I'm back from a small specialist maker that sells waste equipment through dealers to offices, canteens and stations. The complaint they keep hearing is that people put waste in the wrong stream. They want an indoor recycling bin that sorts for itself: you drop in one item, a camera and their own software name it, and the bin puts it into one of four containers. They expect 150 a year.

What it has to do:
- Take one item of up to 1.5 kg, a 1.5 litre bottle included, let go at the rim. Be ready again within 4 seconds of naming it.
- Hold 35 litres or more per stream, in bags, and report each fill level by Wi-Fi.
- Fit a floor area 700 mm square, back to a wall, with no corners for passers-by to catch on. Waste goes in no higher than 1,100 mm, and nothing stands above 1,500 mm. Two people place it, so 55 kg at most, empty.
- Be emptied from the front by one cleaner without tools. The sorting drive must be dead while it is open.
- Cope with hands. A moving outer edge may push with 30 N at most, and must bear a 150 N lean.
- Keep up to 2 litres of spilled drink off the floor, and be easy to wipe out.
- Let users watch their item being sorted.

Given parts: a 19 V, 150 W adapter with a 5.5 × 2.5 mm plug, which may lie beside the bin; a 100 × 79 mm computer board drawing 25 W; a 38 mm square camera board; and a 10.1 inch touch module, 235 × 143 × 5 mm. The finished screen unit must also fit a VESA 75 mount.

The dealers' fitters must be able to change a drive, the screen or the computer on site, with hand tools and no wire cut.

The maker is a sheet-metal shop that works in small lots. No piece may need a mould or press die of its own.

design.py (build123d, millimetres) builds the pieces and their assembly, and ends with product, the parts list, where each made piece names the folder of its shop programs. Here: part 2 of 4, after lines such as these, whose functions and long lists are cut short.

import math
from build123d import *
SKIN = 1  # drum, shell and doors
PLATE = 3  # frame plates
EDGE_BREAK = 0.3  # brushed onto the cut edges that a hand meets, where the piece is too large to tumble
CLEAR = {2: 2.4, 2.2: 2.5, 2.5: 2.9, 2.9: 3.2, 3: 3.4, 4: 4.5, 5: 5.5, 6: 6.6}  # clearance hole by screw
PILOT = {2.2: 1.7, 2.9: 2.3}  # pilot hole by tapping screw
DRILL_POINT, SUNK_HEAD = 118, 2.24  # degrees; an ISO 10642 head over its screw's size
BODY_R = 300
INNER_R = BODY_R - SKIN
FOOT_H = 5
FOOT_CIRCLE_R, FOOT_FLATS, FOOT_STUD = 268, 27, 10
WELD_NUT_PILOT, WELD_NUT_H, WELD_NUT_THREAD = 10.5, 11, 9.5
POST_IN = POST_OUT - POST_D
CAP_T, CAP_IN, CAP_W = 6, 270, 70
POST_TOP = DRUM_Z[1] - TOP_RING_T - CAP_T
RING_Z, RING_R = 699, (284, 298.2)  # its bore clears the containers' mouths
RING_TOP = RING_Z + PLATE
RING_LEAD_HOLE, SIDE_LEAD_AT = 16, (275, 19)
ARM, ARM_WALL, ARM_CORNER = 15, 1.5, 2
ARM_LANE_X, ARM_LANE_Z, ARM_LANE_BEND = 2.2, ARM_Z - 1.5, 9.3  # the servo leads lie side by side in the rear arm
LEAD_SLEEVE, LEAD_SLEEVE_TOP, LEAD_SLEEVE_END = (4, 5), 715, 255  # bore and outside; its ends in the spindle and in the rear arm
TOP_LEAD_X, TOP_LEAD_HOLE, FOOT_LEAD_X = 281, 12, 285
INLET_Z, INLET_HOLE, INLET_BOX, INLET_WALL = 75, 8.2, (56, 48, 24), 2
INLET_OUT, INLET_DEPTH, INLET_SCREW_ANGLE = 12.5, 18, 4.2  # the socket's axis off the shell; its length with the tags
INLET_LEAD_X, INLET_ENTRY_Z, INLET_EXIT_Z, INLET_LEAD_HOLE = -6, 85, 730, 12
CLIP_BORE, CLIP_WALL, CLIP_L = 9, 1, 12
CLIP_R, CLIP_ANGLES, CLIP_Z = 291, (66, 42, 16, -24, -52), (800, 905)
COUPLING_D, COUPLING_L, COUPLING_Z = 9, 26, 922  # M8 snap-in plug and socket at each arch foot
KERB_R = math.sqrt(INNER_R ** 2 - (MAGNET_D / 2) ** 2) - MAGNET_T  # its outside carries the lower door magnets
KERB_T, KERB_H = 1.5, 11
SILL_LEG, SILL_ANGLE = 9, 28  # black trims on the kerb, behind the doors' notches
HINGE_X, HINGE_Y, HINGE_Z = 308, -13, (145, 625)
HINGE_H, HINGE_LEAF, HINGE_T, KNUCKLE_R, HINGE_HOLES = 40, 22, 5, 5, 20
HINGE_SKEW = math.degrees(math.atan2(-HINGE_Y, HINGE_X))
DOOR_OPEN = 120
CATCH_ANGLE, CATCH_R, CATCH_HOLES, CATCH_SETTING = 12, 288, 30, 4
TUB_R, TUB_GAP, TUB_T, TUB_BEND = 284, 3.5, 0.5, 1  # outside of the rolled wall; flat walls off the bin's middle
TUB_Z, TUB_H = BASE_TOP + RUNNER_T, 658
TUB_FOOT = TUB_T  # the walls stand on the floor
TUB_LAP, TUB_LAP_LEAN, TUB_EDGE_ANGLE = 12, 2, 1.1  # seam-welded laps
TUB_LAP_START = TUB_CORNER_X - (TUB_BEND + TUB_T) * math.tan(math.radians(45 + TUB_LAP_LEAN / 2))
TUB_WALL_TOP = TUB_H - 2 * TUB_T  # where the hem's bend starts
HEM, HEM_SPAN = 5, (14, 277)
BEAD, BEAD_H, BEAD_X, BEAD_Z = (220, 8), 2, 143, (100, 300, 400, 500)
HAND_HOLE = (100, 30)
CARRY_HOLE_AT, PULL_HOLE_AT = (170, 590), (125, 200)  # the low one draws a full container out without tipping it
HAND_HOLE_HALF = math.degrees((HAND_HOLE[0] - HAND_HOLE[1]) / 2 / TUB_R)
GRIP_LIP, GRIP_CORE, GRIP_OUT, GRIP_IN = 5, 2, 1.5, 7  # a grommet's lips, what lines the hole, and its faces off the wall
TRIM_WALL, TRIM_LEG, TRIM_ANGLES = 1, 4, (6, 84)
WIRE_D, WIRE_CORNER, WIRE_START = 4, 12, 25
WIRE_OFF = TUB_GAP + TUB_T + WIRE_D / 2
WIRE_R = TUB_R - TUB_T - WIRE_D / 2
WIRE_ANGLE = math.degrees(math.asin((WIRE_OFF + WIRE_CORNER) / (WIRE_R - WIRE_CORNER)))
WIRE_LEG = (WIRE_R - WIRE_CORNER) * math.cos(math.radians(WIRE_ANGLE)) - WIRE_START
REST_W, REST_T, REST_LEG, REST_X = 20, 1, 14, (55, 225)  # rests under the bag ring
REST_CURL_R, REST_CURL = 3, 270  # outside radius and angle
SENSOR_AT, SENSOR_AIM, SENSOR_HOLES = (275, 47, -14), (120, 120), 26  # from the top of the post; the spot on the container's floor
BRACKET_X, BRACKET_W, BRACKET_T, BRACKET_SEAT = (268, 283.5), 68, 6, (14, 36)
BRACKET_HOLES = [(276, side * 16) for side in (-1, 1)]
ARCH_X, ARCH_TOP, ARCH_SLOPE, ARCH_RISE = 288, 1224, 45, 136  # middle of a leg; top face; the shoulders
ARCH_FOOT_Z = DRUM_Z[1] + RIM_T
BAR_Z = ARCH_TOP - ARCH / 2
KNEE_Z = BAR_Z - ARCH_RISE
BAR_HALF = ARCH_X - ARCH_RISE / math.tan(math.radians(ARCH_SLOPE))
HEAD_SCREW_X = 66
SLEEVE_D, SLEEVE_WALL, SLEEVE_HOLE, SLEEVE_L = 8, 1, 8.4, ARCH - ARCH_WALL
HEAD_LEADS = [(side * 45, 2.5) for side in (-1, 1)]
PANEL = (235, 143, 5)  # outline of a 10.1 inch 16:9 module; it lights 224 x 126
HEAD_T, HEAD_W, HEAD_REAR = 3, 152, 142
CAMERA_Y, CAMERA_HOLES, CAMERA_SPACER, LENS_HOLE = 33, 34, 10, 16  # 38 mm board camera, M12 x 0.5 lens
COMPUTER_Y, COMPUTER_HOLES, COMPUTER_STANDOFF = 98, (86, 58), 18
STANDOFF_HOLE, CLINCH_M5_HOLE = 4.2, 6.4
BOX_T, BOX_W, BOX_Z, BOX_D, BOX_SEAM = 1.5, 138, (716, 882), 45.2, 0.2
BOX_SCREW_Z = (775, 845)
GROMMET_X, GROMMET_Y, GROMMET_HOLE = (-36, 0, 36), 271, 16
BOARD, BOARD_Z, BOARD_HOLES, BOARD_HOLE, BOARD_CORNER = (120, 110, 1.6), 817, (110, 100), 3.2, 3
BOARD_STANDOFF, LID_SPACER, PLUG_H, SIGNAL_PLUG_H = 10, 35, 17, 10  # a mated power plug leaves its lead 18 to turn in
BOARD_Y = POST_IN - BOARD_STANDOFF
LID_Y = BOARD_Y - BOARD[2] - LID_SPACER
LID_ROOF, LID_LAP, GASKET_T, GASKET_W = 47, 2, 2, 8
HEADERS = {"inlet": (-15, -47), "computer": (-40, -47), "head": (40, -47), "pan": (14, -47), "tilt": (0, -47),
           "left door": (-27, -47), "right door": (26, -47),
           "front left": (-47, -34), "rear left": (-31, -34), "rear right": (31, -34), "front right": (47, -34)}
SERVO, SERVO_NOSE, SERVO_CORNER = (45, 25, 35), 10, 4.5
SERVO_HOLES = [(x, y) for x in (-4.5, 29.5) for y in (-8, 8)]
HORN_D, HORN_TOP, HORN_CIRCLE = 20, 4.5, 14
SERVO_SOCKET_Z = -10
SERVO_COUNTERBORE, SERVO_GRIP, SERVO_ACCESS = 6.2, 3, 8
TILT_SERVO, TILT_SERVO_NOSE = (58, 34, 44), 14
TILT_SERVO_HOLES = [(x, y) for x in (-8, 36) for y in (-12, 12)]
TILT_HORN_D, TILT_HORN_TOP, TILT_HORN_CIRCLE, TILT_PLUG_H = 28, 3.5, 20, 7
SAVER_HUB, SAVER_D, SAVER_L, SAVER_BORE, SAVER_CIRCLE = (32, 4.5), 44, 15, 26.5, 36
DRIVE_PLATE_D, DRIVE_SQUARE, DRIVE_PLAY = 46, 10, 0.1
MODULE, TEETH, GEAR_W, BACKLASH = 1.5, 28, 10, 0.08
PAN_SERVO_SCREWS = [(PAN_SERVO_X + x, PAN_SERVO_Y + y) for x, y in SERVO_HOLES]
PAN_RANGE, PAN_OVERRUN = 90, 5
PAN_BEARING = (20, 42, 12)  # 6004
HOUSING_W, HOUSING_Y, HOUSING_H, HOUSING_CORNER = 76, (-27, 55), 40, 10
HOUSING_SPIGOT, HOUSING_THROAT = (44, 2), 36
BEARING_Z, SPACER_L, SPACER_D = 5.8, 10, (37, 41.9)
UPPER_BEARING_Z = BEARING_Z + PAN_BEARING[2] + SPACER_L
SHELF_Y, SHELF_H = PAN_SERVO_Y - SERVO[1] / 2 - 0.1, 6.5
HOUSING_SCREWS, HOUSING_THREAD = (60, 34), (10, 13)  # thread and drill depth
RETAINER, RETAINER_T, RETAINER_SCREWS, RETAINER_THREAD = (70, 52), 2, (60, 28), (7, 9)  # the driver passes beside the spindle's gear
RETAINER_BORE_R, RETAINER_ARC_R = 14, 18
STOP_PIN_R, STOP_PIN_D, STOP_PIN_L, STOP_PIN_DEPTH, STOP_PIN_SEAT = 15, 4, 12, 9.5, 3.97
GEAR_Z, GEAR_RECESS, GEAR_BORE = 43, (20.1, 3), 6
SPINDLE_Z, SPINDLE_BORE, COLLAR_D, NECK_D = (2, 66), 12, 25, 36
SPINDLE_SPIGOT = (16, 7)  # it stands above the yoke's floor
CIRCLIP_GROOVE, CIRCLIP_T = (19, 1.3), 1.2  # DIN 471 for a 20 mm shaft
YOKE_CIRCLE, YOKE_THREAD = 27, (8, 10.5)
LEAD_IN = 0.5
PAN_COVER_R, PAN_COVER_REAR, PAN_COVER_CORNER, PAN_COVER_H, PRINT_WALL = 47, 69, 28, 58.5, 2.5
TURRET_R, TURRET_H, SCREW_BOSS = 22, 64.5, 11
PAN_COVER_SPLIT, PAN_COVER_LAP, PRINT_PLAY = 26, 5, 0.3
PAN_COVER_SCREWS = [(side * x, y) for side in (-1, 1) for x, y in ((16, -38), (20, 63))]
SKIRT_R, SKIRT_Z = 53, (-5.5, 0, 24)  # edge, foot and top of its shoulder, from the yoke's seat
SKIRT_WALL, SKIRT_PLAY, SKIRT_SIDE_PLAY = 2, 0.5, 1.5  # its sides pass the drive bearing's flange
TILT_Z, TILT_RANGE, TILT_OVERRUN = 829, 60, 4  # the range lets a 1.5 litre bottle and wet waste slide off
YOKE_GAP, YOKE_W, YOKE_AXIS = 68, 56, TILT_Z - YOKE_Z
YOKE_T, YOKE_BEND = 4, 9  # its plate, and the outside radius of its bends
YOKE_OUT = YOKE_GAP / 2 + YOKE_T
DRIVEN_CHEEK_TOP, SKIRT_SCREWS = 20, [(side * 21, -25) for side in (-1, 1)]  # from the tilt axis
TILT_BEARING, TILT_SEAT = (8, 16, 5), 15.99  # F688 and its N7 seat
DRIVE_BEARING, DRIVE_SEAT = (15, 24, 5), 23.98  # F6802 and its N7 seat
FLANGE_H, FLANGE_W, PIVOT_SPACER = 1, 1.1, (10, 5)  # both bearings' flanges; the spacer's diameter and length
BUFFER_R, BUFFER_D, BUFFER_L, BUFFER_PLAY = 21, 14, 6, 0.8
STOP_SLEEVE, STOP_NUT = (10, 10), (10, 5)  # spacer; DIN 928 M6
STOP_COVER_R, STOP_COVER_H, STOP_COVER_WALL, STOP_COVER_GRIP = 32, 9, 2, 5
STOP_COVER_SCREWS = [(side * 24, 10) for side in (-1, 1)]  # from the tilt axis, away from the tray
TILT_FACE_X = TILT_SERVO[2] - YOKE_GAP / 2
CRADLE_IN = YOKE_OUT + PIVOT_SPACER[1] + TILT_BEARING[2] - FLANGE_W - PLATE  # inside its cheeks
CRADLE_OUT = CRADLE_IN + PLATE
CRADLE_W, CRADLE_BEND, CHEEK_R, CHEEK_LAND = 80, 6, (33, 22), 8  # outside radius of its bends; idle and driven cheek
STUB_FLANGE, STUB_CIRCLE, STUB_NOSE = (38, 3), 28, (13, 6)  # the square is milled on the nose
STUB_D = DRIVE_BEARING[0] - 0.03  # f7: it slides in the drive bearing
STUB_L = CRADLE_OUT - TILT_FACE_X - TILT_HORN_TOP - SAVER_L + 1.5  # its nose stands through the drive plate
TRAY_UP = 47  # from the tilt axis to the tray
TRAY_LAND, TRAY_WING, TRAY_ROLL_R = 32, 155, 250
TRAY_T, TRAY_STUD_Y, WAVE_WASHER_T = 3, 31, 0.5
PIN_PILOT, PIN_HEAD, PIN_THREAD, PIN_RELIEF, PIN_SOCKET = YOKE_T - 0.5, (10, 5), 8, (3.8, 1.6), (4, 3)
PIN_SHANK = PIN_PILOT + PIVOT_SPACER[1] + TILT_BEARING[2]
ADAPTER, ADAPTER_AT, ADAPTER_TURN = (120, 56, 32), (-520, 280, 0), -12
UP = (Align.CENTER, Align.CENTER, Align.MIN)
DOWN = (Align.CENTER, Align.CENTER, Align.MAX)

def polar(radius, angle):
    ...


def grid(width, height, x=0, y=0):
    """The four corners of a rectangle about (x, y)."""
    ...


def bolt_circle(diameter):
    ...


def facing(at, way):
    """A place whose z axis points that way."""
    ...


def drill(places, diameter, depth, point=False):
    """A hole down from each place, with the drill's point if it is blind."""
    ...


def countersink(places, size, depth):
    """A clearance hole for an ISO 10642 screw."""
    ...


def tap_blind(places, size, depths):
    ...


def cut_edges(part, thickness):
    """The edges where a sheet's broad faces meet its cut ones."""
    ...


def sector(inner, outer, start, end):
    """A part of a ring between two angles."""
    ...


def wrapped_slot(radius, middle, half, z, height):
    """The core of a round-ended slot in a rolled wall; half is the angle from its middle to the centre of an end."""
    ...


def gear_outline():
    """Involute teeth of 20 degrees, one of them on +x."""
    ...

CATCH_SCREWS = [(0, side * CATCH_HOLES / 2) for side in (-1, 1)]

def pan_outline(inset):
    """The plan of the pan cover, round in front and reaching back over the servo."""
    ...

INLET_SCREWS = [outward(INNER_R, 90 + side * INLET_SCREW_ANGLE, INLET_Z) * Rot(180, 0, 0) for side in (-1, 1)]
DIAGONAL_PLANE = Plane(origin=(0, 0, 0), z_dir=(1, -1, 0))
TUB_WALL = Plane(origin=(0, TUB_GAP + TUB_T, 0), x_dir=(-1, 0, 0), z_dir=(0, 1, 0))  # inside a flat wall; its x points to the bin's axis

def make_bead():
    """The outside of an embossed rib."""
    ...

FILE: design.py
def make_container_sides():
    """Both flat walls from one blank: beaded, hemmed at the top, and folded at each end to lap over the rolled wall."""
    bend = TUB_BEND + TUB_T
    with BuildPart() as part:
        with BuildSketch(Plane.XY.offset(TUB_FOOT)):
            with BuildLine():
                corner = CenterArc((TUB_GAP + bend, TUB_GAP + bend), bend, 225, 45)
                wall = Line(corner @ 1, (TUB_LAP_START, TUB_GAP))
                fold = JernArc(wall @ 1, wall % 1, bend, 90 + TUB_LAP_LEAN)
                PolarLine(fold @ 1, TUB_LAP, direction=fold % 1)
                offset(amount=TUB_T, side=Side.LEFT)
            make_face()
        extrude(amount=TUB_WALL_TOP - TUB_FOOT, dir=(0, 0, 1))
        with BuildSketch(Plane.YZ.offset(HEM_SPAN[0])):
            with BuildLine():
                fold = JernArc((TUB_GAP, TUB_WALL_TOP), (0, 1), 2 * TUB_T, -180)
                PolarLine(fold @ 1, HEM, direction=fold % 1)
                offset(amount=TUB_T, side=Side.RIGHT)
            make_face()
        extrude(amount=HEM_SPAN[1] - HEM_SPAN[0], dir=(1, 0, 0))
        bead = make_bead()
        for depth, mode in ((0, Mode.ADD), (TUB_T, Mode.SUBTRACT)):
            with Locations(*[TUB_WALL.location * Pos(-BEAD_X, z, -depth) for z in BEAD_Z]):
                add(bead, mode=mode)
        with BuildSketch(TUB_WALL):
            with Locations(*[(-x, z) for x, z in (CARRY_HOLE_AT, PULL_HOLE_AT)]):
                SlotOverall(*HAND_HOLE)
        extrude(amount=-TUB_T, mode=Mode.SUBTRACT)
        mirror(about=DIAGONAL_PLANE)
    return part.part


def make_container_front():
    with BuildPart() as part:
        extrude(Pos(0, 0, TUB_FOOT) * sector(TUB_R - TUB_T, TUB_R, TUB_EDGE_ANGLE, 90 - TUB_EDGE_ANGLE), TUB_H - TUB_FOOT, dir=(0, 0, 1))
        add(wrapped_slot(TUB_R, 45, HAND_HOLE_HALF, PULL_HOLE_AT[1], HAND_HOLE[1]), mode=Mode.SUBTRACT)
    return part.part


def make_ring_rest():
    """Carries the bag ring on a curl, whose cut edge is turned in, away from bag and fingers. Its leg lies on z = 0, and its y is up."""
    with BuildPart() as part:
        with BuildSketch(Plane.YZ):
            with BuildLine():
                leg = Line((-REST_LEG, 0), (0, 0))
                JernArc(leg @ 1, leg % 1, REST_CURL_R, REST_CURL)
                offset(amount=REST_T, side=Side.LEFT)
            make_face()
        extrude(amount=REST_W / 2, both=True)
    return part.part


def make_container_floor():
    """The walls stand on its edge, and are welded tight to it all round."""
    with BuildPart() as part:
        with BuildSketch() as outline:
            with Locations((TUB_GAP, TUB_GAP)):
                Rectangle(BODY_R, BODY_R, align=Align.MIN)
            Circle(TUB_R + TUB_T, mode=Mode.INTERSECT)
            fillet(outline.vertices(), TUB_BEND + TUB_T)
        extrude(amount=TUB_FOOT)
    return part.part


def make_bag_ring():
    """An open hoop that springs out under the hems and lies on five rests. The bag is folded over it, and its own load pinches it there."""
    with BuildPart() as part:
        with BuildLine() as path:
            leg = PolarLine((WIRE_START, WIRE_OFF), WIRE_LEG, 0)
            for radius, angle in ((WIRE_CORNER, 90 + WIRE_ANGLE), (WIRE_R, 90 - 2 * WIRE_ANGLE), (WIRE_CORNER, 90 + WIRE_ANGLE)):
                leg = JernArc(leg @ 1, leg % 1, radius, angle)
            PolarLine(leg @ 1, WIRE_LEG, direction=leg % 1)
        with BuildSketch(Plane(origin=(WIRE_START, WIRE_OFF, 0), z_dir=(1, 0, 0))):
            Circle(WIRE_D / 2)
        sweep(path=path.line)
    return part.part


# ---------------------------------------------------------------- Electrics

SENSOR_LOOK = Vector(*SENSOR_AIM, TUB_Z - POST_TOP) - Vector(*SENSOR_AT)
SENSOR_PLACES = [Plane(origin=(SENSOR_AT[0], end * SENSOR_AT[1], SENSOR_AT[2]), x_dir=(-SENSOR_LOOK.Z, 0, SENSOR_LOOK.X),
                       z_dir=(SENSOR_LOOK.X, end * SENSOR_LOOK.Y, SENSOR_LOOK.Z)).location for end in (1, -1)]  # in the bracket; z looks into a container
SENSOR_SCREWS = [(0, side * SENSOR_HOLES / 2) for side in (-1, 1)]
BOX_H = BOX_Z[1] - BOX_Z[0]
BOX_MID = sum(BOX_Z) / 2
BOARD_POSTS = grid(*BOARD_HOLES, y=BOARD_Z - BOX_MID)


def make_sensor_bracket():
    """Hangs under a side post's cap, in the lee of the rim, and aims one fill sensor into each container of that side."""
    with BuildPart() as part:
        with Locations((BRACKET_X[0], 0, 0)):
            Box(BRACKET_X[1] - BRACKET_X[0], BRACKET_W, BRACKET_T, align=(Align.MIN, Align.CENTER, Align.MAX))
        with Locations(*SENSOR_PLACES):
            Box(*BRACKET_SEAT, -2 * SENSOR_AT[2], align=DOWN)
        split(bisect_by=Plane.XY, keep=Keep.BOTTOM)
        with BuildSketch():  # passes the arch lead's plug
            with Locations((TOP_LEAD_X + TOP_LEAD_HOLE / 2, 0)):
                SlotCenterToCenter(TOP_LEAD_HOLE, TOP_LEAD_HOLE)
        extrude(amount=-BRACKET_T, mode=Mode.SUBTRACT)
        drill(BRACKET_HOLES, CLEAR[4], BRACKET_T)
        drill([place * Pos(*at) for place in SENSOR_PLACES for at in SENSOR_SCREWS], PILOT[2.2], 9)
    return part.part


def make_inlet_box():
    """Sits outside the rear shell and shuts in the socket's tags. The socket looks down, and its lead goes straight into the rear post."""
    width, height, depth = INLET_BOX
    with BuildPart() as part:
        with Locations((0, INNER_R - 2, INLET_Z)):
            Box(width, depth + SKIN + 2, height, align=(Align.CENTER, Align.MIN, Align.CENTER))
        fillet(part.edges().filter_by(Axis.Y) + part.edges().group_by(Axis.Y)[-1], INLET_WALL)
        with Locations((0, BODY_R + depth - INLET_WALL, INLET_Z)):
            Box(width / 2 + 2 * INLET_WALL, 2 * depth, height - 2 * INLET_WALL, align=(Align.CENTER, Align.MAX, Align.CENTER), mode=Mode.SUBTRACT)
        Cylinder(BODY_R, 2 * INLET_Z, align=UP, mode=Mode.SUBTRACT)
        drill([facing((0, BODY_R + INLET_OUT, INLET_Z - height / 2), (0, 0, -1))], INLET_HOLE, INLET_WALL)
        drill(INLET_SCREWS, PILOT[2.9], 15)
    return part.part


def make_controller_box():
    """A folded tray with no vents: its back is z = 0, and its y is up. Its lapped corners are filled with sealant, which is left out"""
    bend = 2 * BOX_T
    with BuildPart() as part:
        Box(BOX_W - 2 * bend, BOX_H - 2 * bend, BOX_T, align=UP)
        for plane, across, along in ((Plane.XZ, BOX_W, BOX_H), (Plane.YZ, BOX_H, BOX_W)):
            with BuildSketch(plane):
                with BuildLine():
                    FilletPolyline((-across / 2, BOX_D), (-across / 2, 0), (across / 2, 0), (across / 2, BOX_D), radius=bend)
                    offset(amount=BOX_T, side=Side.LEFT)
                make_face()
            extrude(amount=along / 2 - bend, both=True)
        with Locations(*[(0, side * (BOX_H - BOX_T) / 2, BOX_D) for side in (-1, 1)]):
            Box(BOX_W, BOX_T, BOX_D - bend, align=DOWN)
        with Locations(*[(side * (BOX_W - BOX_T) / 2, 0, BOX_D) for side in (-1, 1)]):
            Box(BOX_T, BOX_H - 2 * (BOX_T + BOX_SEAM), BOX_D - bend, align=DOWN)
        drill([(*at, BOX_T) for at in BOARD_POSTS], STANDOFF_HOLE, BOX_T)
        drill([(0, z - BOX_MID, BOX_T) for z in BOX_SCREW_Z], CLEAR[4], BOX_T)
        drill([(INLET_LEAD_X, INLET_EXIT_Z - BOX_MID, BOX_T)], INLET_LEAD_HOLE, BOX_T)
        drill([facing((x, -BOX_H / 2, POST_IN - GROMMET_Y), (0, -1, 0)) for x in GROMMET_X], GROMMET_HOLE, BOX_T)
    return part.part


def make_controller_lid():
    """Its roof laps over the box and sheds drips."""
    top = BOX_H / 2 + LID_LAP + 2 * BOX_T
    with BuildPart() as part:
        with BuildSketch(Plane.YZ):
            with BuildLine():
                FilletPolyline((-BOX_H / 2 - LID_LAP, BOX_T), (top, BOX_T), (top, BOX_T - LID_ROOF), radius=2 * BOX_T)
                offset(amount=BOX_T, side=Side.RIGHT)
            make_face()
        extrude(amount=BOX_W / 2 + LID_LAP, both=True)
        drill([(*at, BOX_T) for at in BOARD_POSTS], CLEAR[3], BOX_T)
    return part.part


def make_lid_gasket():
    """Closed-cell foam, stuck in the lid; the box's edge presses 0.6 into it."""
    width, height = BOX_W + 2 * LID_LAP, BOX_H + 2 * LID_LAP
    with BuildPart() as part:
        with BuildSketch():
            Rectangle(width, height)
            RectangleRounded(width - 2 * GASKET_W, height - 2 * GASKET_W, 3, mode=Mode.SUBTRACT)
        extrude(amount=GASKET_T)
    return part.part


def make_controller_board():
    with BuildPart() as part:
        with BuildSketch():
            RectangleRounded(*BOARD[:2], BOARD_CORNER)
            with Locations(*grid(*BOARD_HOLES)):
                Circle(BOARD_HOLE / 2, mode=Mode.SUBTRACT)
        extrude(amount=BOARD[2])
    return part.part


# ---------------------------------------------------------------- Pan joint

COLLAR_Z = UPPER_BEARING_Z + PAN_BEARING[2]
GROOVE_Z = BEARING_Z - CIRCLIP_GROOVE[1] - 0.05


def housing_outline():
    with BuildSketch() as sketch:
        with Locations((0, HOUSING_Y[0])):
            RectangleRounded(HOUSING_W, HOUSING_Y[1] - HOUSING_Y[0], HOUSING_CORNER, align=(Align.CENTER, Align.MIN))
    return sketch.sketch


def make_pan_housing():
    """Bearing bore and servo shelf in one block, so that one set-up fixes the gears' centres."""
    below = (0, 0, -1)
    with BuildPart() as part:
        extrude(housing_outline(), HOUSING_H)
        Cylinder(HOUSING_SPIGOT[0] / 2, HOUSING_SPIGOT[1], align=DOWN)
        chamfer(part.edges().group_by(Axis.Z)[0], LEAD_IN)
        with Locations((0, SHELF_Y, SHELF_H)):
            Box(2 * HOUSING_W, HOUSING_W, HOUSING_H, align=(Align.CENTER, Align.MIN, Align.MIN), mode=Mode.SUBTRACT)
        drill([(0, 0, HOUSING_H)], PAN_BEARING[1], HOUSING_H - BEARING_Z)  # 6004, H7
        chamfer(part.edges().filter_by(GeomType.CIRCLE).group_by(Axis.Z)[-1].sort_by(SortBy.RADIUS)[-1], LEAD_IN)
        drill([(0, 0, HOUSING_H)], HOUSING_THROAT, 2 * HOUSING_H)
        tap_blind([(*at, HOUSING_H) for at in grid(*RETAINER_SCREWS)], 3, RETAINER_THREAD)
        tap_blind([facing((*at, 0), below) for at in grid(*HOUSING_SCREWS)], 5, HOUSING_THREAD)
        drill([facing((*at, 0), below) for at in PAN_SERVO_SCREWS], CLEAR[3], SHELF_H)
        drill([facing((*at, 0), below) for at in PAN_SERVO_SCREWS], SERVO_COUNTERBORE, SHELF_H - SERVO_GRIP)
    return part.part


def make_bearing_spacer():
    with BuildPart() as part:
        Cylinder(SPACER_D[1] / 2, SPACER_L, align=UP)
        chamfer(part.edges().filter_by(GeomType.CIRCLE), LEAD_IN)
        drill([(0, 0, SPACER_L)], SPACER_D[0], SPACER_L)
    return part.part


def make_bearing_retainer():
    """Keeps the outer rings in; the ends of its arc are the pan stops."""
    half = PAN_RANGE + PAN_OVERRUN + math.degrees(math.asin(STOP_PIN_D / 2 / STOP_PIN_R))
    with BuildPart() as part:
        with BuildSketch():
            RectangleRounded(*RETAINER, 8)
            Circle(RETAINER_BORE_R, mode=Mode.SUBTRACT)
            add(sector(RETAINER_BORE_R - 1, RETAINER_ARC_R, -90 - half, -90 + half), mode=Mode.SUBTRACT)
            with Locations(*grid(*RETAINER_SCREWS)):
                Circle(CLEAR[3] / 2, mode=Mode.SUBTRACT)
        extrude(amount=RETAINER_T)
    return part.part


def make_pan_spindle():
    """Hollow, for the tilt lead, with the driven gear cut on it."""
    bottom, top = SPINDLE_Z
    with BuildPart() as part:
        for diameter, start, end in ((PAN_BEARING[0], bottom, COLLAR_Z), (COLLAR_D, COLLAR_Z, GEAR_Z), (NECK_D, GEAR_Z, top), (SPINDLE_SPIGOT[0], top, top + SPINDLE_SPIGOT[1])):
            with Locations((0, 0, start)):
                Cylinder(diameter / 2, end - start, align=UP)
        rims = part.edges().filter_by(GeomType.CIRCLE).group_by(Axis.Z)
        chamfer([rims[0][0], rims[-1][0], rims[-2].sort_by(SortBy.RADIUS)[-1]], LEAD_IN)
        extrude(Pos(0, 0, GEAR_Z) * gear_outline(), GEAR_W, dir=(0, 0, 1))
        with BuildSketch(Plane.XY.offset(GROOVE_Z), Plane.XY.offset(COLLAR_Z - CIRCLIP_GROOVE[1])):  # circlip groove; relief at the collar
            Circle(PAN_BEARING[0])
            Circle(CIRCLIP_GROOVE[0] / 2, mode=Mode.SUBTRACT)
        extrude(amount=CIRCLIP_GROOVE[1], mode=Mode.SUBTRACT)
        drill([(0, 0, 2 * top)], SPINDLE_BORE, 2 * top)
        tap_blind([(*at, top) for at in bolt_circle(YOKE_CIRCLE)], 4, YOKE_THREAD)
        drill([facing((0, -STOP_PIN_R, GEAR_Z), (0, 0, -1))], STOP_PIN_SEAT, STOP_PIN_DEPTH + 0.5, point=True)
    return part.part


def make_servo_gear():
    """Runs greased on the spindle's teeth."""
    with BuildPart() as part:
        extrude(gear_outline(), GEAR_W, dir=(0, 0, 1))
        drill([facing((0, 0, 0), (0, 0, -1))], *GEAR_RECESS)  # pilots on the horn
        drill([(0, 0, GEAR_W)], GEAR_BORE, GEAR_W)
        drill([(*at, GEAR_W) for at in bolt_circle(HORN_CIRCLE)], CLEAR[3], GEAR_W)
    return part.part


def pan_cover_body(inset):
    with BuildPart() as part:
        extrude(pan_outline(inset), PAN_COVER_H - inset)
        fillet(part.edges().group_by(Axis.Z)[-1], 8 - inset)
    return part.part


def pan_cover_part(side):
    """The front (-1) or the rear (1) of the pan cover; the front laps over the rear."""
    lap_wall = (PRINT_WALL - PRINT_PLAY) / 2
    keep = Keep.TOP if side < 0 else Keep.BOTTOM
    front, rear = (Plane.XZ.offset(-y - PRINT_PLAY * (side > 0)) for y in (PAN_COVER_SPLIT, PAN_COVER_SPLIT + PAN_COVER_LAP))
    screws = [at for at in PAN_COVER_SCREWS if at[1] * side > 0]
    with BuildPart() as part:
        add(pan_cover_body(0).split(rear, keep))
        if side < 0:
            add(pan_cover_body(lap_wall).split(front, Keep.BOTTOM), mode=Mode.SUBTRACT)
        else:
            add(pan_cover_body(PRINT_WALL - lap_wall).split(front, keep))
        add(pan_cover_body(PRINT_WALL), mode=Mode.SUBTRACT)
        with Locations(*screws):
            Cylinder(4.2, SCREW_BOSS, align=UP)
        drill([(*at, SCREW_BOSS) for at in screws], PILOT[2.9], SCREW_BOSS)
    return part.part


def make_pan_cover():
    """Its collar stands up inside the drip skirt."""
    with BuildPart() as part:
        add(pan_cover_part(-1))
        with Locations((0, 0, PAN_COVER_H)):
            Cylinder(TURRET_R, TURRET_H - PAN_COVER_H, align=UP)
        drill([(0, 0, TURRET_H)], NECK_D + 3, TURRET_H - PAN_COVER_H + PRINT_WALL)
    return part.part


def make_servo_cover():
    """Comes off to the rear by two screws, to grease the gears or change the pan servo."""
    return pan_cover_part(1)


SKIRT_HALF = YOKE_OUT + SKIRT_SIDE_PLAY + SKIRT_WALL
SKIRT_SEATS = [facing((SKIRT_HALF, y, YOKE_AXIS + z), (1, 0, 0)) for y, z in SKIRT_SCREWS]


def skirt_body(inset):
    edge, foot, top = SKIRT_Z
    radius, half, ease = YOKE_W / 2 + SKIRT_PLAY + SKIRT_WALL - inset, SKIRT_HALF - inset, inset * math.tan(math.radians(22.5))
    with BuildPart() as part:
        with BuildSketch(Plane.YZ):
            with Locations((0, YOKE_AXIS)):
                Circle(radius)
                Rectangle(2 * radius, YOKE_AXIS - edge, align=(Align.CENTER, Align.MAX))
        extrude(amount=half, both=True)
        if not inset:
            fillet([e for e in part.edges() if abs(abs(e.center().X) - half) < 0.01 and e.center().Z > 0], SKIRT_WALL)
        with BuildSketch(Plane.XZ):
            Polygon((0, edge), (SKIRT_R - inset, edge), (SKIRT_R - inset, foot - ease), (SKIRT_R - inset - top + foot, top - ease), (0, top - ease), align=None)
        revolve(axis=Axis.Z)
    return part.part


def make_drip_skirt():
    """A hood over yoke, tilt servo, saver and spindle that sheds liquid outside the pan cover. Its top is round about the tilt axis, so no gap closes on a finger."""
    with BuildPart() as part:
        add(skirt_body(0))
        add(skirt_body(SKIRT_WALL), mode=Mode.SUBTRACT)
        with Locations(*SKIRT_SEATS):
            Cylinder(5, SKIRT_HALF - YOKE_OUT, align=DOWN)
        countersink(SKIRT_SEATS, 3, SKIRT_HALF - YOKE_OUT)
        drill([facing((SKIRT_HALF, 0, YOKE_AXIS), (1, 0, 0))], DRIVE_BEARING[0] + 1.5, SKIRT_WALL)
        drill([facing((-SKIRT_HALF, 0, YOKE_AXIS), (-1, 0, 0))], PIVOT_SPACER[0] + 1, SKIRT_WALL)
        drill([facing((-SKIRT_HALF, 0, YOKE_AXIS + BUFFER_R), (-1, 0, 0))], STOP_SLEEVE[0] + 1, SKIRT_WALL)
    return part.part


# ---------------------------------------------------------------- Tilt joint

def u_section(half, thickness, bend):
    """The floor and both bends of a U whose cheeks stand half to each side; bend is the outside radius."""
    with BuildSketch() as sketch:
        with BuildLine():
            start = JernArc((-half - thickness, bend), (0, -1), bend, 90)
            base = PolarLine(start @ 1, 2 * (half + thickness - bend), 0)
            JernArc(base @ 1, (1, 0), bend, 90)
            offset(amount=thickness, side=Side.LEFT)
        make_face()
    return sketch.sketch


def yoke_base_holes():
    with BuildSketch() as sketch:
        Circle((SPINDLE_SPIGOT[0] + 0.2) / 2)
        with Locations(*bolt_circle(YOKE_CIRCLE)):
            Circle(CLEAR[4] / 2)
    return sketch.sketch


def yoke_cheek(driven):
    """From the end of the bend upward, about the tilt axis. The driven cheek is the lower, so that it passes the brake's punch."""
    with BuildSketch() as sketch:
        Rectangle(YOKE_W, YOKE_AXIS - YOKE_BEND, align=(Align.CENTER, Align.MAX))
        if driven:
            SlotOverall(YOKE_W, 2 * DRIVEN_CHEEK_TOP)
        else:
            Circle(YOKE_W / 2)
    return sketch.sketch


YOKE_PIVOT, YOKE_SEAT = (facing((side * YOKE_OUT, 0, YOKE_AXIS), (side, 0, 0)) for side in (-1, 1))
YOKE_SERVO_SCREWS = [facing((-YOKE_OUT, y, YOKE_AXIS - x), (-1, 0, 0)) for x, y in TILT_SERVO_HOLES]
YOKE_STOP = facing((-YOKE_OUT, 0, YOKE_AXIS + BUFFER_R), (-1, 0, 0))
YOKE_SKIRT_SCREWS = [facing((YOKE_OUT, y, YOKE_AXIS + z), (1, 0, 0)) for y, z in SKIRT_SCREWS]


def make_yoke():
    """Carries the tray on both cheeks: on the pivot pin at the left, and on the drive bearing at the right. The tilt servo stands between them, and only turns it."""
    with BuildPart() as part:
        extrude(Plane.XZ * u_section(YOKE_GAP / 2, YOKE_T, YOKE_BEND), YOKE_W / 2, both=True)
        extrude(yoke_base_holes(), YOKE_T, mode=Mode.SUBTRACT)
        for side in (-1, 1):
            extrude(Pos(side * YOKE_GAP / 2, 0, YOKE_AXIS) * Plane.YZ.location * yoke_cheek(side > 0), YOKE_T, dir=(side, 0, 0))
        countersink(YOKE_SERVO_SCREWS, 3, YOKE_T)
        drill([YOKE_PIVOT], TILT_BEARING[0], YOKE_T)
        drill([YOKE_SEAT], DRIVE_SEAT, YOKE_T)
        drill([YOKE_STOP], CLEAR[6], YOKE_T)
        drill(YOKE_SKIRT_SCREWS, 3, YOKE_T)
    return part.part


DRIVE_PLATE_SCREWS = [(*at, PLATE) for at in bolt_circle(SAVER_CIRCLE)]


def make_drive_plate():
    """Screwed on the saver. The stub's square slides in it with play, so it passes torque and none of the tray's weight."""
    with BuildPart() as part:
        with BuildSketch():
            Circle(DRIVE_PLATE_D / 2)
            Rectangle(DRIVE_SQUARE, DRIVE_SQUARE, mode=Mode.SUBTRACT)
        extrude(amount=PLATE)
        countersink(DRIVE_PLATE_SCREWS, 3, PLATE)
    return part.part


def make_drive_stub():
    """Bolted to the cradle's driven cheek at z = 0, it ends in the drive plate. It is greased and pushed into the drive bearing by hand, and floats there: the tilt bearing locates the cradle."""
    shoulder = STUB_L - STUB_NOSE[1]
    with BuildPart() as part:
        for diameter, start, end in ((STUB_FLANGE[0], -STUB_FLANGE[1], 0), (STUB_D, 0, shoulder), (STUB_NOSE[0], shoulder, STUB_L)):
            with Locations((0, 0, start)):
                Cylinder(diameter / 2, end - start, align=UP)
        rims = part.edges().filter_by(GeomType.CIRCLE).group_by(Axis.Z)
        chamfer([rims[0][0], rims[-1][0], rims[-2].sort_by(SortBy.RADIUS)[-1]], LEAD_IN)
        with BuildSketch(Plane.XY.offset(shoulder)):
            Circle(STUB_NOSE[0])
            Rectangle(DRIVE_SQUARE - DRIVE_PLAY, DRIVE_SQUARE - DRIVE_PLAY, mode=Mode.SUBTRACT)
        extrude(amount=STUB_NOSE[1], mode=Mode.SUBTRACT)
        drill(bolt_circle(STUB_CIRCLE), CLEAR[3], STUB_FLANGE[1])
    return part.part


def servo_outline(size, nose):
    with BuildSketch() as sketch:
        with Locations((size[0] / 2 - nose, 0)):
            RectangleRounded(*size[:2], SERVO_CORNER)
    return sketch.sketch


def cradle_cheek(driven):
    """About the tilt axis, with y away from the tray. The ends of the idle cheek's slot are the tilt stops."""
    root = CRADLE_BEND - TRAY_UP
    knee, radius = (CRADLE_W / 2, root + CHEEK_LAND), CHEEK_R[driven]
    touch = math.degrees(math.atan2(knee[1], knee[0]) + math.acos(radius / math.hypot(*knee)))
    swing = TILT_RANGE + TILT_OVERRUN - math.degrees(BUFFER_PLAY / BUFFER_R)
    with BuildSketch() as sketch:
        with BuildLine():
            Polyline(polar(radius, 180 - touch), (-knee[0], knee[1]), (-knee[0], root), (knee[0], root), knee, polar(radius, touch))
            CenterArc((0, 0), radius, touch, 180 - 2 * touch)
        make_face()
        if not driven:
            add(sector(BUFFER_R - BUFFER_D / 2 - BUFFER_PLAY, BUFFER_R + BUFFER_D / 2 + BUFFER_PLAY, -90 - swing, -90 + swing), mode=Mode.SUBTRACT)
            with Locations(*[polar(BUFFER_R, -90 + side * swing) for side in (-1, 1)]):
                Circle(BUFFER_D / 2 + BUFFER_PLAY, mode=Mode.SUBTRACT)
    return sketch.sketch


CRADLE_SEAT, CRADLE_PILOT = (facing((side * CRADLE_OUT, 0, TRAY_UP), (side, 0, 0)) for side in (-1, 1))
CRADLE_STUDS = [CRADLE_PILOT * Pos(*at) for at in bolt_circle(STUB_CIRCLE)]
CRADLE_COVER_SCREWS = [facing((-CRADLE_OUT, y, TRAY_UP + z), (-1, 0, 0)) for y, z in STOP_COVER_SCREWS]


def make_cradle():
    """A U that straddles the drip skirt and carries the tray. It is built on its back, with the tray's seat at z = 0."""
    with BuildPart() as part:
        extrude(Plane.XZ * u_section(CRADLE_IN, PLATE, CRADLE_BEND), CRADLE_W / 2, both=True)
        for side in (-1, 1):
            extrude(Pos(side * CRADLE_IN, 0, TRAY_UP) * Plane.YZ.location * cradle_cheek(side > 0), PLATE, dir=(side, 0, 0))
        drill([CRADLE_SEAT], TILT_SEAT, PLATE)
        drill([CRADLE_PILOT], DRIVE_BEARING[0], PLATE)
        drill(CRADLE_STUDS + CRADLE_COVER_SCREWS, 3, PLATE)
        drill([(0, side * TRAY_STUD_Y, PLATE) for side in (-1, 1)], CLEAR[4], PLATE)
    return part.part


def make_stop_cover():
    """Shuts the tilt stop's slot against fingers, and holds the tilt bearing in by its flange. It lies on the idle cheek at z = 0, and drains at +y."""
    room = STOP_COVER_H - STOP_COVER_WALL
    seats = [(*at, STOP_COVER_H) for at in STOP_COVER_SCREWS]
    with BuildPart() as part:
        Cylinder(STOP_COVER_R, STOP_COVER_H, align=UP)
        fillet(part.edges().group_by(Axis.Z)[-1], STOP_COVER_WALL)
        with BuildSketch():
            Circle(STOP_COVER_R - STOP_COVER_WALL)
            with Locations(*STOP_COVER_SCREWS):
                Circle(5, mode=Mode.SUBTRACT)
        extrude(amount=room, mode=Mode.SUBTRACT)
        with BuildSketch(Plane.XY.offset(room)):
            Circle(TILT_BEARING[1] / 2 + FLANGE_H)
            Circle(TILT_BEARING[1] / 2 - FLANGE_H, mode=Mode.SUBTRACT)
        extrude(amount=FLANGE_W - room)
        with Locations((0, STOP_COVER_R)):
            Box(4, 4 * STOP_COVER_WALL, 3, align=UP, mode=Mode.SUBTRACT)
        drill(seats, CLEAR[3], STOP_COVER_H)
        drill(seats, 2 * CLEAR[3], STOP_COVER_H - STOP_COVER_GRIP)
    return part.part


def make_pivot_pin():
    """Its shank fits the yoke's reamed hole. Screwed into the tilt servo's idler hole with thread lock, it clamps the bearing's inner ring and the spacer to the cheek."""
    top = PIN_SHANK + PIN_HEAD[1]
    with BuildPart() as part:
        for diameter, start, end in ((5, -PIN_THREAD, -PIN_RELIEF[1]), (PIN_RELIEF[0], -PIN_RELIEF[1], 0), (TILT_BEARING[0], 0, PIN_SHANK), (PIN_HEAD[0], PIN_SHANK, top)):
            with Locations((0, 0, start)):
                Cylinder(diameter / 2, end - start, align=UP)
        rims = part.edges().filter_by(GeomType.CIRCLE).group_by(Axis.Z)
        chamfer([rims[0][0], rims[-1][0], rims[2].sort_by(SortBy.RADIUS)[-1]], LEAD_IN)
        drill([(0, 0, top)], PIN_SOCKET[0] + 0.1, PIN_SOCKET[1] + 1, point=True)
        with BuildSketch(Plane.XY.offset(top)):
            RegularPolygon(PIN_SOCKET[0] / 2, 6, major_radius=False)
        extrude(amount=-PIN_SOCKET[1], mode=Mode.SUBTRACT)
    return part.part

def make_tray():
    """A trough that is open at both ends: a flat keel, and two half-round wings rolled up from it."""
    mid_r = TRAY_ROLL_R - TRAY_T / 2
    edge = [(TRAY_LAND / 2 + TRAY_ROLL_R * math.sin(x / mid_r), y) for x, y in (polar(TRAY_WING, angle) for angle in range(-90, 91, 10))]
    with BuildPart() as part:
        with BuildSketch() as plan:
            with BuildLine():
                Spline(*edge)
                Line(edge[-1], edge[0])
            make_face()
        with BuildLine(Plane.XZ.offset(-2 * TRAY_WING)) as section:
            JernArc((TRAY_LAND / 2, 0), (1, 0), TRAY_ROLL_R, 45)
        underside = Face.extrude(section.edge(), (0, -4 * TRAY_WING, 0)) & extrude(plan.sketch, TRAY_ROLL_R, both=True, mode=Mode.PRIVATE)
        wing = thicken(underside.face(), TRAY_T, normal_override=(0, 0, 1))
        mirror(wing, about=Plane.YZ)
        Box(TRAY_LAND, 2 * TRAY_WING, TRAY_T, align=UP)
        chamfer(cut_edges(part, TRAY_T), EDGE_BREAK)
        drill([(0, side * TRAY_STUD_Y, TRAY_T) for side in (-1, 1)], 4, TRAY_T)  # flush press-in studs
    return part.part


# ---------------------------------------------------------------- Bought parts

def make_screw(kind, size, length):
    """kind: cap (ISO 4762), button (ISO 7380), countersunk (ISO 10642), pan (ISO 7045) or tapping."""
    head, high = {"cap": (1.5 * size + 1, size), "button": (min(1.9 * size, 10.5), 0.55 * size), "countersunk": (SUNK_HEAD * size, 0.62 * size),
                  "pan": (2 * size, 0.8 * size), "tapping": (1.9 * size, 0.83 * size)}[kind]
    tip = (0.1 * size, 0.8 * size) if kind == "tapping" else (0.38 * size, 0.12 * size)
    sunk = kind == "countersunk"
    top = 0 if sunk else high
    with BuildPart() as part:
        with BuildSketch(Plane.XZ):
            with BuildLine():
                Polyline((0, top), (0, -length), (tip[0], -length), (size / 2, tip[1] - length), (size / 2, top - high))
                if sunk:
                    Polyline((size / 2, -high), (head / 2, 0), (0, 0))
                elif kind == "cap":
                    Polyline((size / 2, 0), (head / 2, 0), (head / 2, 0.9 * high), (head / 2 - 0.1 * high, high), (0, high))
                else:
                    brim = (head / 2, high * (0.15 if kind == "button" else 0.45))
                    Polyline((size / 2, 0), (head / 2, 0), brim)
                    RadiusArc(brim, (0.2 * head, high), -0.55 * head)
                    Line((0.2 * head, high), (0, high))
            make_face()
        revolve(axis=Axis.Z)
        with BuildSketch(Plane.XY.offset(top)):
            if kind in ("pan", "tapping"):
                Rectangle(size, size / 5)
                Rectangle(size / 5, size)
            else:
                RegularPolygon(size * (0.4 if kind == "cap" else 0.31), 6, major_radius=False)
        extrude(amount=-0.55 * high, mode=Mode.SUBTRACT)
    return part.part


def make_round(bore, *steps):
    """A plain round part from steps of (diameter, from, to)."""
    with BuildPart() as part:
        for diameter, start, end in steps:
            with Locations((0, 0, start)):
                Cylinder(diameter / 2, end - start, align=UP)
        if bore:
            Hole(bore / 2)
    return part.part


def make_hexagon(bore, flats, height, *steps):
    """A nut or spacer; steps are its round parts."""
    with BuildPart() as part:
        with BuildSketch():
            RegularPolygon(flats / 2, 6, major_radius=False)
        extrude(amount=height)
        if steps:
            add(make_round(0, *steps))
        Hole(bore / 2)
    return part.part


def make_dowel(diameter, length):
    with BuildPart() as part:
        Cylinder(diameter / 2, length, align=UP)
        chamfer(part.edges().filter_by(GeomType.CIRCLE), diameter / 10)
    return part.part


def make_levelling_foot():
    """It is set with a flat spanner, on its pad."""
    with BuildPart() as part:
        with BuildSketch():
            RegularPolygon(FOOT_FLATS / 2, 6, major_radius=False)
        extrude(amount=FOOT_H)
        add(make_round(0, (8, FOOT_H, FOOT_H + FOOT_STUD)))
    return part.part


def make_weld_nut():
    """Closed at the top, so that the drip pan doesn't leak down a foot's thread."""
    with BuildPart() as part:
        add(make_hexagon(8, 14, WELD_NUT_THREAD, (WELD_NUT_PILOT - 0.1, -0.9, 0)))
        add(make_round(0, (12, WELD_NUT_THREAD, WELD_NUT_H)))
    return part.part


def make_stop_nut():
    with BuildPart() as part:
        Box(STOP_NUT[0], *STOP_NUT, align=UP)
        Hole(3)
    return part.part


def flanged_ring(bearing, bore):
    """A flanged bearing's outer ring; its flange bears on z = 0."""
    return make_round(bore, (bearing[1] + 2 * FLANGE_H, 0, FLANGE_W), (bearing[1], FLANGE_W - bearing[2], 0))


def plain_ring(bearing, outside):
    """Its inner ring."""
    return make_round(bearing[0], (outside, FLANGE_W - bearing[2], FLANGE_W))


def make_side_grip():
    """An oval grommet in a flat wall's hand hole; its deep inner lip bears on the fingers."""
    with BuildPart() as part:
        for grow, start, end in ((GRIP_LIP, -GRIP_OUT, 0), (0, 0, TUB_T), (GRIP_LIP, TUB_T, TUB_T + GRIP_IN)):
            with BuildSketch(Plane.XY.offset(start)):
                SlotOverall(*[size + 2 * grow for size in HAND_HOLE])
                SlotOverall(*[size - 2 * GRIP_CORE for size in HAND_HOLE], mode=Mode.SUBTRACT)
            extrude(amount=end - start)
        fillet(part.edges().group_by(Axis.Z)[-1], GRIP_CORE)
    return part.part


def make_front_grip():
    """The same grommet, bent to the rolled wall."""
    with BuildPart() as part:
        extrude(sector(TUB_R - TUB_T - GRIP_IN, TUB_R + GRIP_OUT, *TRIM_ANGLES), TUB_H, dir=(0, 0, 1))
        add(wrapped_slot(TUB_R, 45, HAND_HOLE_HALF, PULL_HOLE_AT[1], HAND_HOLE[1] + 2 * GRIP_LIP), mode=Mode.INTERSECT)
        add(wrapped_slot(TUB_R, 45, HAND_HOLE_HALF, PULL_HOLE_AT[1], HAND_HOLE[1] - 2 * GRIP_CORE), mode=Mode.SUBTRACT)
        add(make_container_front(), mode=Mode.SUBTRACT)
    return part.part


def trim(radius, thickness, leg, angle):
    """Grips the top edge of a rolled wall; radius is the wall's outside."""
    with BuildPart() as part:
        with BuildSketch(Plane.XZ):
            with Locations((radius - thickness / 2, -leg)):
                RectangleRounded(thickness + 2 * TRIM_WALL, leg + TRIM_WALL, TRIM_WALL / 2, align=(Align.CENTER, Align.MIN))
                Rectangle(thickness - 0.3, leg, align=(Align.CENTER, Align.MIN), mode=Mode.SUBTRACT)
        revolve(axis=Axis.Z, revolution_arc=angle)
    return part.part


def make_edge_trim():
    return trim(TUB_R, TUB_T, TRIM_LEG, TRIM_ANGLES[1] - TRIM_ANGLES[0])


def make_sill_trim():
    """As high as the runners: the containers slide over it."""
    return trim(KERB_R, KERB_T, SILL_LEG, SILL_ANGLE)


TILT_LANE = [(-ARM_LANE_X, LEAD_SLEEVE_END, ARM_LANE_Z), (-ARM_LANE_X, 3 * ARM, ARM_LANE_Z), (0, ARM, ARM_LANE_Z), (0, 0, ARM_LANE_Z), (0, 0, LEAD_SLEEVE_TOP)]


def make_lead_sleeve():
    """Lies still from the spindle's bore to the end of the rear arm. The tilt lead's cores twist inside it, and touch no metal edge."""
    with BuildPart() as part:
        with BuildLine() as path:
            FilletPolyline(*TILT_LANE, radius=ARM_LANE_BEND)
        with BuildSketch(Plane(origin=TILT_LANE[0], z_dir=(0, 1, 0))):
            Circle(LEAD_SLEEVE[1] / 2)
            Circle(LEAD_SLEEVE[0] / 2, mode=Mode.SUBTRACT)
        sweep(path=path.line)
    return part.part


def make_lid_spacer():
    with BuildPart() as part:
        with BuildSketch():
            RegularPolygon(2.75, 6, major_radius=False)
        extrude(amount=LID_SPACER)
        Cylinder(1.5, 6, align=DOWN)
        drill([(0, 0, LID_SPACER)], 3, 8)
    return part.part


def make_circlip():
    with BuildPart() as part:
        with BuildSketch():
            with Locations((-0.6, 0)):
                Circle(11.6)
            with Locations((11.6, -3), (11.6, 3)):
                Circle(2.2)
                Circle(1, mode=Mode.SUBTRACT)
            Circle(CIRCLIP_GROOVE[0] / 2, mode=Mode.SUBTRACT)
            Rectangle(20, 1.2, align=(Align.MIN, Align.CENTER), mode=Mode.SUBTRACT)
        extrude(amount=CIRCLIP_T)
    return part.part


def hinge_hole(side, z):
    """A screw's seat in the fixed (1) or the door leaf (-1) of a hinge whose x points out from the bin's axis."""
    return Rot(0, 0, side * HINGE_SKEW) * facing((BODY_R - HINGE_X + HINGE_T, -side * HINGE_Y, z), (1, 0, 0))


def make_hinge_leaf(side):
    """The fixed leaf (1) has the outer knuckles and the pin. The leaves' shoulders meet when the door is fully open."""
    back, middle = BODY_R - HINGE_X, 16
    shoulder = polar(KNUCKLE_R + 2, DOOR_OPEN / 2 - HINGE_SKEW)
    outline = [(0, 0), shoulder, (back + HINGE_T, 8), (back + HINGE_T, HINGE_LEAF), (back, HINGE_LEAF), (back, 0.8)]
    with BuildPart() as part:
        with BuildSketch():
            Polygon(*[(x, side * y) for x, y in outline[::side]], align=None, rotation=side * HINGE_SKEW)
            Circle(KNUCKLE_R)
        extrude(amount=HINGE_H / 2, both=True)
        if side > 0:
            Cylinder(KNUCKLE_R + 0.3, middle + 0.2, mode=Mode.SUBTRACT)
            Cylinder(2, HINGE_H)
        else:
            drill([(0, 0, HINGE_H / 2), facing((0, 0, -HINGE_H / 2), (0, 0, -1))], 2 * KNUCKLE_R + 0.6, (HINGE_H - middle) / 2)
            Cylinder(2.04, HINGE_H, mode=Mode.SUBTRACT)
        with Locations(*[hinge_hole(side, end * HINGE_HOLES / 2) for end in (-1, 1)]):
            Cone(2.2, 4.5, 2.3, align=DOWN, mode=Mode.SUBTRACT)
            Cylinder(2.2, HINGE_T, align=DOWN, mode=Mode.SUBTRACT)
    return part.part


def make_door_catch():
    with BuildPart() as part:
        Box(17, 44, 15, align=DOWN)
        fillet(part.edges().filter_by(Axis.Z), 2)
        with Locations((0, 0, -8)):
            Box(INNER_R - CATCH_R - 0.04, 10, 10, align=(Align.MIN, Align.CENTER, Align.CENTER))
        drill(CATCH_SCREWS, 3, 7)
    return part.part


def make_servo_case():
    with BuildPart() as part:
        extrude(servo_outline(SERVO, SERVO_NOSE), -SERVO[2])
        with Locations((0, SERVO[1] / 2, SERVO_SOCKET_Z)):  # keyed 3-pin socket
            Box(10, 8, 7)
        drill([(0, 0, 0)], 6.06, 8.1)
        drill([facing((*at, -SERVO[2]), (0, 0, -1)) for at in SERVO_HOLES], 3, 6)
    return part.part


def make_servo_horn():
    with BuildPart() as part:
        add(make_round(0, (6, -8, 0.5), (HORN_D, 0.5, HORN_TOP)))
        drill([(*at, HORN_TOP) for at in bolt_circle(HORN_CIRCLE)], 3, HORN_TOP)
    return part.part


def make_tilt_servo_case():
    back = (0, 0, -1)
    with BuildPart() as part:
        extrude(servo_outline(TILT_SERVO, TILT_SERVO_NOSE), -TILT_SERVO[2])
        with Locations((TILT_SERVO[0] - TILT_SERVO_NOSE, 0, -TILT_FACE_X)):  # keyed 3-pin socket with its plug, over the spindle's bore
            Box(TILT_PLUG_H, 10, 4, align=(Align.MIN, Align.CENTER, Align.CENTER))
        drill([(0, 0, 0)], 10.06, 10.1)
        drill([(0, 0, -5.9)], 20.2, 4.2)  # the last gear keeps the shaft in the case
        drill([facing((*at, -TILT_SERVO[2]), back) for at in TILT_SERVO_HOLES], 3, 6)
        drill([facing((0, 0, -TILT_SERVO[2]), back)], 5, 9)
    return part.part


def make_tilt_servo_horn():
    with BuildPart() as part:
        add(make_round(0, (20, -10, -6), (10, -6, 0.5), (TILT_HORN_D, 0.5, TILT_HORN_TOP)))
        drill([(*at, TILT_HORN_TOP) for at in bolt_circle(TILT_HORN_CIRCLE)], 3, TILT_HORN_TOP)
    return part.part


def make_servo_saver():
    """A sprung face cam with one seat and no end stop. It is rigid up to 4 N m, gives 30 degrees each way and takes 2.6 J,
    and at 6 N m rides out of its seat and slips, so it never passes more; that give is left out"""
    with BuildPart() as part:
        add(make_round(0, (SAVER_HUB[0], 0, SAVER_HUB[1]), (SAVER_D, SAVER_HUB[1], SAVER_L)))
        drill([(0, 0, SAVER_L)], SAVER_BORE, SAVER_L - PLATE)
        drill([(*at, PLATE) for at in bolt_circle(TILT_HORN_CIRCLE)], CLEAR[3], PLATE)
        drill([(*at, SAVER_L) for at in bolt_circle(SAVER_CIRCLE)], 3, 7)
    return part.part


def make_fill_sensor():
    with BuildPart() as part:
        with BuildSketch():
            SlotOverall(SENSOR_HOLES + 8, 8, rotation=90)
        extrude(amount=2)
        Box(14, 18, 9, align=UP)
        with Locations((0, 0, 9)):  # cover glass
            Box(6, 10, 0.5, align=UP)
        with Locations(facing((7, 0, 4.5), (1, 0, 0))):  # its lead is potted in
            Cylinder(2.2, 2, align=UP)
        drill([(*at, 2) for at in SENSOR_SCREWS], CLEAR[2.2], 2)
    return part.part


def make_membrane_grommet():
    """Each lead is pushed through its skin, which then closes round it."""
    with BuildPart() as part:
        add(make_round(13, (20, -2, 0), (GROMMET_HOLE, 0, BOX_T), (17.5, BOX_T, BOX_T + 1.5)))
        Cylinder(GROMMET_HOLE / 2, 0.6, align=DOWN)
    return part.part


def make_cable_clip():
    """The leads run along its y, and are pushed in through the gap at one side."""
    outside = CLIP_BORE + 2 * CLIP_WALL
    with BuildPart() as part:
        Box(outside + 1, CLIP_L, CLIP_WALL, align=UP)
        Box(outside, CLIP_L / 2, outside, align=UP)
        with Locations((0, 0, CLIP_WALL)):
            Box(CLIP_BORE, CLIP_L, CLIP_BORE, align=UP, mode=Mode.SUBTRACT)
            with Locations((CLIP_BORE / 2, 0, 0)):
                Box(2 * CLIP_WALL, CLIP_L, 2, align=UP, mode=Mode.SUBTRACT)
    return part.part


def make_arch_socket():
    with BuildPart() as part:
        Cylinder(COUPLING_D / 2, COUPLING_L, align=DOWN)
        drill([(0, 0, 0)], 6.5, 7)
    return part.part


def make_touch_panel():
    with BuildPart() as part:
        with BuildSketch():
            RectangleRounded(*PANEL[:2], 1)
        extrude(amount=-PANEL[2])
        Box(56, 56, PANEL[2] + 7, align=DOWN)  # driver board with the video, USB and power sockets
    return part.part


def make_camera():
    with BuildPart() as part:
        with Locations(*grid(CAMERA_HOLES, CAMERA_HOLES)):
            Cylinder(2, CAMERA_SPACER, align=UP)
        with Locations((0, 0, CAMERA_SPACER)):
            Box(38, 38, 1.6, align=UP)
            Box(17, 17, 7, align=DOWN)
            Cylinder(7, CAMERA_SPACER + HEAD_T + 5, align=DOWN)
        with Locations((0, 14, CAMERA_SPACER + 1.6)):  # ribbon socket
            Box(21, 5, 2.5, align=UP)
        drill([facing((*at, 0), (0, 0, -1)) for at in grid(CAMERA_HOLES, CAMERA_HOLES)], 2, 6)
    return part.part


def make_computer():
    with BuildPart() as part:
        Box(100, 79, 1.6, align=UP)
        with Locations((0, 8, 1.6)):  # module, sink and fan
            Box(70, 45, 25, align=UP)
        drill([(0, 8, 26.6)], 36, 5)
        with Locations((0, 8, 21.6)):
            Cylinder(8, 4.5, align=UP)
        for x, width, height in ((-33, 9, 11), (-15, 18, 7), (0, 10, 3), (15, 14, 15), (24, 3, 3), (32, 12, 9)):  # power, video, camera, USB, antenna, serial
            with Locations((x, -32.5, 1.6)):
                Box(width, 14, height, align=UP)
        drill([(*at, 1.6) for at in grid(*COMPUTER_HOLES)], CLEAR[2.5], 1.6)
    return part.part


def make_light_strip():
    with BuildPart() as part:
        Box(110, 12, 6, align=DOWN)
        fillet(part.edges().filter_by(Axis.X).group_by(Axis.Z)[0], 3)
    return part.part


def make_inlet():
    with BuildPart() as part:
        add(make_round(0, (11, 0, 2), (8, -7, 0), (6.5, -12, -7)))
        with Locations((-2, 0, -12), (2, 0, -12)):  # tags for push-on receptacles
            Box(0.5, 2.8, INLET_DEPTH - 12, align=DOWN)
        drill([(0, 0, 2)], 5.5, 9)  # 5.5 x 2.5 barrel
    return part.part


def make_power_plug():
    with BuildPart() as part:
        add(make_round(0, (5.5, -9, 0), (11, 0, 14)))
        with Locations(facing((0, 0, 8), (0, -1, 0))):
            Cone(4.5, 3, 22, align=UP)
    return part.part


def make_adapter():
    with BuildPart() as part:
        Box(*ADAPTER, align=UP)
        fillet(part.edges(), 5)
        with Locations(facing((ADAPTER[0] / 2, 0, ADAPTER[2] / 2), (1, 0, 0))):
            Cone(6, 3.5, 22, align=UP)
        with Locations((-ADAPTER[0] / 2, 0, ADAPTER[2] / 2)):  # IEC 60320 C18 inlet; the mains cord is left out
            Box(30, 24, 17, mode=Mode.SUBTRACT)
    return part.part


# ---------------------------------------------------------------- Leads

DOWNWARD, UPWARD, REARWARD, FORWARD = (0, 0, -1), (0, 0, 1), (0, 1, 0), (0, -1, 0)
LANE_Y = LID_Y + 4.5  # the leads' lane behind the lid
PORT_Y, PORT_Z = COMPUTER_Y - 39.5, ARCH_TOP + COMPUTER_STANDOFF + 6
COUPLING_X = POST_IN - CLIP_WALL - CLIP_BORE / 2
# Where each lead lies in a ring clip (outward, and under the ring), and in the ring's side grommet
IN_CLIP = {"arch": (-1.2, 7), "rear": (-2.6, 2.6), "front": (0.2, 2.6), "door": (2.9, 5.5)}
IN_GROMMET = {"arch": (-0.5, -3), "rear": (-1.6, 1), "front": (2, 1)}


def bent(radius, *corners):
    """Points and directions of a lead that runs from corner to corner and rounds each."""
    points = [Vector(*corner) for corner in corners]
    ways = [(b - a).normalized() for a, b in zip(points, points[1:])]
    route = [(points[0], ways[0])]
    for at, before, after in zip(points[1:], ways, ways[1:]):
        back = radius * math.tan(math.radians(before.get_angle(after)) / 2)
        route += [(at - before * back, before), (at + after * back, after)]
    route.append((points[-1], ways[-1]))
    return [step for k, step in enumerate(route) if k == 0 or (step[0] - route[k - 1][0]).length > 1.5]


def to_side(side, route):
    """A lead's way on the right (1), or its mirror image on the left (-1)."""
    return [([side * x, y, z], [side * u, v, w]) for (x, y, z), (u, v, w) in route]


def through_clips(lane, angles):
    """Round the right side under the middle ring, from the rear to the front."""
    out, down = IN_CLIP[lane]
    return [((*polar(CLIP_R + out, a), RING_Z - down), (*polar(1, a - 90), 0)) for a in angles]


def contact(header):
    """Where a lead ends, inside its plug on the board."""
    x, y = HEADERS[header]
    return Vector(x, BOARD_Y - BOARD[2] - 8, BOARD_Z + y)


def from_board(header, d, x, y, z, toward):
    """From a plug on the board, down through a grommet at (x, y), and level again at the height z."""
    plug, radius = contact(header), 3.1 * d
    lane = BOARD_Y - BOARD[2] - (PLUG_H if d >= 3 else SIGNAL_PLUG_H) - radius - 1
    return bent(radius, plug, (plug.X, lane, plug.Z), (plug.X, lane, plug.Z - radius - 9), (x, y, BOX_Z[0] + 10), (x, y, z),
                (x + toward[0] * radius, y + toward[1] * radius, z))


def to_side_post(side, header, lane, d):
    """From the board to the last clip behind a side post."""
    out, down = IN_CLIP[lane]
    return (from_board(header, d, side * (GROMMET_X[-1] + 4.5 - down), GROMMET_Y + out, RING_Z - down - 4, (side, 0))
            + to_side(side, through_clips(lane, (74, *CLIP_ANGLES[:3]))))


def up_side_post(lane, d, x, y):
    """Up through the ring's side grommet to (x, y) in the post's lower clip."""
    (dx, dy), z = IN_GROMMET[lane], RING_Z - IN_CLIP[lane][1] - 3
    at = (SIDE_LEAD_AT[0] + dx, SIDE_LEAD_AT[1] + dy)
    return (bent(3.1 * d, (at[0], at[1] + 15, z), (*at, z), (*at, RING_TOP + 6))
            + [((x, y, CLIP_Z[0] + end * CLIP_L / 2), UPWARD) for end in (-1, 1)])


def post_lead(side, header):
    """From the board to the socket under an arch foot."""
    return to_side_post(side, header, "arch", 4) + to_side(side, up_side_post("arch", 4, COUPLING_X - 1, 0) + [((COUPLING_X, 0, COUPLING_Z - COUPLING_L), UPWARD)])


def arch_lead(side):
    """From the plug under an arch foot, through the arch to the computer."""
    radius, (exit_x, exit_y) = 12.4, HEAD_LEADS[1]
    return to_side(side, [((COUPLING_X, 0, COUPLING_Z + COUPLING_L), UPWARD)] + [((TOP_LEAD_X + 1.6, 0, z), UPWARD) for z in (POST_TOP + CAP_T, ARCH_FOOT_Z + 10)]
                   + bent(30, (ARCH_X, 0, KNEE_Z - 50), (ARCH_X, 0, KNEE_Z), (BAR_HALF, 0, BAR_Z), (BAR_HALF - 20, 0, BAR_Z))
                   + [((x, SLEEVE_D / 2 + 2.2, BAR_Z - 5), (-1, 0, 0)) for x in (100, HEAD_SCREW_X - 3)]
                   + bent(radius, (exit_x, exit_y, ARCH_TOP), (exit_x, exit_y, PORT_Z), (exit_x, exit_y + radius, PORT_Z))
                   + [((32, PORT_Y, PORT_Z), REARWARD)])
